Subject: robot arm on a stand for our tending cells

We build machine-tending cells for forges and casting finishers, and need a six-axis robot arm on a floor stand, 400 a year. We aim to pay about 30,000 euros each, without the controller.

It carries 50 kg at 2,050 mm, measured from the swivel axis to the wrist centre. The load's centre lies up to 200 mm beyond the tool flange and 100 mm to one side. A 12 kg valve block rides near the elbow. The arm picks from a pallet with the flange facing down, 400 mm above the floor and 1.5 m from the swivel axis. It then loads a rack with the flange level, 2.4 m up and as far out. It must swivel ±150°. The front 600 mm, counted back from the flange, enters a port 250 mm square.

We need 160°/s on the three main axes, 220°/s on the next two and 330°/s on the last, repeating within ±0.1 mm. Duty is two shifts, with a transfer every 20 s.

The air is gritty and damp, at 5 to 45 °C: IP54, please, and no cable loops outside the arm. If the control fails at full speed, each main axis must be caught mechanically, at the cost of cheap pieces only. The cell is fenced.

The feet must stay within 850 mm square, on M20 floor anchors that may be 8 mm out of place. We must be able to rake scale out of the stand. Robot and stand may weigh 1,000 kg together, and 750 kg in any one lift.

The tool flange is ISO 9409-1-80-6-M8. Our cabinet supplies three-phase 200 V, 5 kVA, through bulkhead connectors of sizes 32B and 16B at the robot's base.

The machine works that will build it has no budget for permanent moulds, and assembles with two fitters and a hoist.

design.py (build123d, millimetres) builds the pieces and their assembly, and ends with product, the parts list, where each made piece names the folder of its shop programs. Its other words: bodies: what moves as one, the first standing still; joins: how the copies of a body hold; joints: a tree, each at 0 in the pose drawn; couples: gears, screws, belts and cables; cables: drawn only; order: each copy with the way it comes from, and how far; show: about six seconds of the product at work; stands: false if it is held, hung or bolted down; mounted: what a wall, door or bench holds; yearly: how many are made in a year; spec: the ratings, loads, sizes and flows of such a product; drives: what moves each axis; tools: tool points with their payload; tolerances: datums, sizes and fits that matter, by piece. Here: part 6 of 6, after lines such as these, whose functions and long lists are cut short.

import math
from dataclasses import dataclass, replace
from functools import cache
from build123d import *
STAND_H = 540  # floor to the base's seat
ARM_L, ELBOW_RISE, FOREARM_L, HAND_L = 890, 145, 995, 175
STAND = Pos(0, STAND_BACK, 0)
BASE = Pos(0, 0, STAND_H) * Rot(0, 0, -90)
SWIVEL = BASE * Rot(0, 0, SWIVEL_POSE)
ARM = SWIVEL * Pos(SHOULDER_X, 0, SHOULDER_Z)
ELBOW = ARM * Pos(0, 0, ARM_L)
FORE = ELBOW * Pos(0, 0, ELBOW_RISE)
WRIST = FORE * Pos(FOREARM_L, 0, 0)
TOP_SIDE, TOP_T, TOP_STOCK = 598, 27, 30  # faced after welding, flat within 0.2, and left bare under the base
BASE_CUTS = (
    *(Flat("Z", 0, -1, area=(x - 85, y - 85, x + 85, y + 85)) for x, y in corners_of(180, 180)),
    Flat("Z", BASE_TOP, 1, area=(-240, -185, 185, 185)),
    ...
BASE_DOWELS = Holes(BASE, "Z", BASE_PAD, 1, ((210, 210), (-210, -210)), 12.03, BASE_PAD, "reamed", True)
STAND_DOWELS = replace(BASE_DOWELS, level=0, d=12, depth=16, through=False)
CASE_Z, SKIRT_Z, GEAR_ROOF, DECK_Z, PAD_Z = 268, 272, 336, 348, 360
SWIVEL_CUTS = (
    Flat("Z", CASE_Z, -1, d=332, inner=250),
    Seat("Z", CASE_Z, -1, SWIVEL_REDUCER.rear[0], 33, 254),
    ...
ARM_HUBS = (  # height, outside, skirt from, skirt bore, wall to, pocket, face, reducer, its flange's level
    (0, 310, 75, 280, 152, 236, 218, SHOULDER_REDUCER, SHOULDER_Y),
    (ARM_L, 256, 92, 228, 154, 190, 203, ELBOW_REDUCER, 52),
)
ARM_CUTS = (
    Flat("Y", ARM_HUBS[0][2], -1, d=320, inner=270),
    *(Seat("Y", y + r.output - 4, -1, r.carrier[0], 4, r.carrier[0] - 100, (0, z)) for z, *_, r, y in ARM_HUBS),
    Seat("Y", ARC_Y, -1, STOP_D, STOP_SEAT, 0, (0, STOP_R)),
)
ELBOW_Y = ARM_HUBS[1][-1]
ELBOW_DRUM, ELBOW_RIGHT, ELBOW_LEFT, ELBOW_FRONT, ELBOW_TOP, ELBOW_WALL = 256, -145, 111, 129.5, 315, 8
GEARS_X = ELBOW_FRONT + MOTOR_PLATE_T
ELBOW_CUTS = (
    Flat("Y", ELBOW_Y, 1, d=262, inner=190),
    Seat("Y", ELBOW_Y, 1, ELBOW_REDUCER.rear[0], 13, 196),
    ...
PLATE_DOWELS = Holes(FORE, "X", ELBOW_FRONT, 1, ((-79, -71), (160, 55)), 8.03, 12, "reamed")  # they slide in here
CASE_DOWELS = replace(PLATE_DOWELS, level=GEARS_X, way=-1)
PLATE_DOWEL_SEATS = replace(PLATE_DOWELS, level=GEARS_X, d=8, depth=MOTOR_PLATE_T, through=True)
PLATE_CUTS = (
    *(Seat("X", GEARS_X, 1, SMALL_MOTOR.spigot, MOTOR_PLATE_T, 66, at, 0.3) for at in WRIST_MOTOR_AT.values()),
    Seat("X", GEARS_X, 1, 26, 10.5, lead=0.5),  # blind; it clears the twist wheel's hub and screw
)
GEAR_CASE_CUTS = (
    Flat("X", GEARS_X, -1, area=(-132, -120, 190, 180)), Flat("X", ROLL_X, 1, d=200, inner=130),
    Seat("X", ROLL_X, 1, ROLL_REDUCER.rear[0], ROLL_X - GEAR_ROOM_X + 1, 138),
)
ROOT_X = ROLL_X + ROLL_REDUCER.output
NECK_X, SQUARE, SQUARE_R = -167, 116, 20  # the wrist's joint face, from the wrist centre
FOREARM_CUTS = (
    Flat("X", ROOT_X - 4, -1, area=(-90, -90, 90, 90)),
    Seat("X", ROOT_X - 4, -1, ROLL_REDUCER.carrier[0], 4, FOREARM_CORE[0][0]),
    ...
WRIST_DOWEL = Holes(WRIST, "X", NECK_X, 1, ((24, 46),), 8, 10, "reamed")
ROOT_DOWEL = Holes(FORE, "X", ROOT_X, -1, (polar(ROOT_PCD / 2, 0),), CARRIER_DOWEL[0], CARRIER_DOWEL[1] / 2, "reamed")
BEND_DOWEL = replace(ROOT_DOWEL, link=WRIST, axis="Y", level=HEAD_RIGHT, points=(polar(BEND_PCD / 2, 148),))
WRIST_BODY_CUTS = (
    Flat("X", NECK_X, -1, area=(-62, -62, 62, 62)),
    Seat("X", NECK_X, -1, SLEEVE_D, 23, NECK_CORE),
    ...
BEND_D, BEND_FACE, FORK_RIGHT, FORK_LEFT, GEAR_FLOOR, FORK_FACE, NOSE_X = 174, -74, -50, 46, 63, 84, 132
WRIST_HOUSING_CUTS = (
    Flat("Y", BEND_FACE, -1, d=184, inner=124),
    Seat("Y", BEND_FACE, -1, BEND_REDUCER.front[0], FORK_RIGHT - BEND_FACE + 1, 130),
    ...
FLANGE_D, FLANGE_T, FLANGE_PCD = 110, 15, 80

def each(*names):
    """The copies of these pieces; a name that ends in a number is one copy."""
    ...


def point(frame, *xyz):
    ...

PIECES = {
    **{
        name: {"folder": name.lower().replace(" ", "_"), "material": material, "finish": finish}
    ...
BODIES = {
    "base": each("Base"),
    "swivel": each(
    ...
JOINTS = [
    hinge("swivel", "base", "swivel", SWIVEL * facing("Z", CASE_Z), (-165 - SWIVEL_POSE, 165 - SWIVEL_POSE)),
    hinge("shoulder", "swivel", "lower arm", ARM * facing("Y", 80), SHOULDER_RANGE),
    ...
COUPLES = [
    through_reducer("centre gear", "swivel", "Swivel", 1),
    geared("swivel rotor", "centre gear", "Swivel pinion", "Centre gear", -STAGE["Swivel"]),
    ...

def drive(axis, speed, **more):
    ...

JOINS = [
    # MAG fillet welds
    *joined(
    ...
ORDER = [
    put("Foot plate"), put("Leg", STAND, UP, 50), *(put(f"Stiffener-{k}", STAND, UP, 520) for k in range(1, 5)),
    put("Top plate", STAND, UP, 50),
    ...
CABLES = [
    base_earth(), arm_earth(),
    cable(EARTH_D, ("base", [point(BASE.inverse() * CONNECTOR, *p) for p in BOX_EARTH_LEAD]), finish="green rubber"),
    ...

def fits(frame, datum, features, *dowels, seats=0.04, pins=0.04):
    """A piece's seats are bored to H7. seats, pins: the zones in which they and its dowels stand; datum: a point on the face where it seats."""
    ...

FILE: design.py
TOLERANCES = {
    "Top plate": fits(STAND * Pos(0, 0, STAND_H - TOP_T), (0, 0, TOP_T), (), STAND_DOWELS, pins=0.15),
    "Base": fits(BASE, (225, 180, 0), BASE_CUTS, BASE_DOWELS, seats=0.1, pins=0.1),
    "Swivel frame": fits(SWIVEL, (0, 158, CASE_Z), SWIVEL_CUTS, seats=0.12),
    "Lower arm": fits(ARM, (0, ARM_HUBS[0][2], -146), ARM_CUTS, seats=0.15),
    "Elbow housing": fits(ELBOW, (0, ELBOW_Y, -122), ELBOW_CUTS, PLATE_DOWELS, seats=0.08),
    "Motor plate": fits(FORE, (ELBOW_FRONT, 0, -60), PLATE_CUTS, PLATE_DOWEL_SEATS),
    "Gear case": fits(FORE, (GEARS_X, -105, 0), GEAR_CASE_CUTS, CASE_DOWELS),
    "Forearm": fits(FORE, (ROOT_X, 0, 40), FOREARM_CUTS, ROOT_DOWEL, WRIST_DOWEL, seats=0.1, pins=0.06),
    "Wrist body": fits(WRIST, (NECK_X, 0, -45), WRIST_BODY_CUTS, BEND_DOWEL, replace(WRIST_DOWEL, way=-1)),
    "Wrist housing": fits(WRIST, (0, BEND_FACE, 81), WRIST_HOUSING_CUTS),
}

product = {
    "name": "Six-axis industrial robot arm, 50 kg, on a pedestal",
    "yearly": 400,
    "pieces": PIECES,
    "bodies": BODIES,
    "joins": JOINS,
    "joints": JOINTS,
    "couples": COUPLES,
    "drives": [
        drive("Swivel", 180), drive("Shoulder", 180), drive("Elbow", 180), drive("Roll", 255), drive("Bend", 255, **{"with": "roll"}),
        drive("Twist", 370, **{"with": "bend"}),
    ],  # twist turns with roll too
    "tools": [{"on": "Tool flange-1", "at": point(WRIST, HAND_L, 0, 0), "payload_kg": 50}],
    "tolerances": TOLERANCES,
    "cables": CABLES,
    "order": ORDER,
    "show": [
        {"move": {"swivel": -70, "shoulder": 45, "elbow": 5, "bend": 40}, "seconds": 1.5},
        {"move": {"shoulder": 62, "elbow": 0, "bend": 28, "twist": 90}, "seconds": 0.8},
        {"move": {"shoulder": 5, "elbow": 10, "bend": 75}, "seconds": 1},
        {"move": {"swivel": 85, "shoulder": 25, "elbow": -10, "roll": 90, "bend": -60, "twist": -180}, "seconds": 1.7},
        {"move": {"swivel": 0, "shoulder": 0, "elbow": 0, "roll": 0, "bend": 0, "twist": 0}, "seconds": 1.5},
    ],
    "stands": False,
    "mounted": each("Foot plate"),
    "spec": {"grams": 640000 + 260000, "volts": 200, "watts": 5000, "ip": 54, "mates": [["Tool flange-1", f"PCD {FLANGE_PCD}"]]},
}
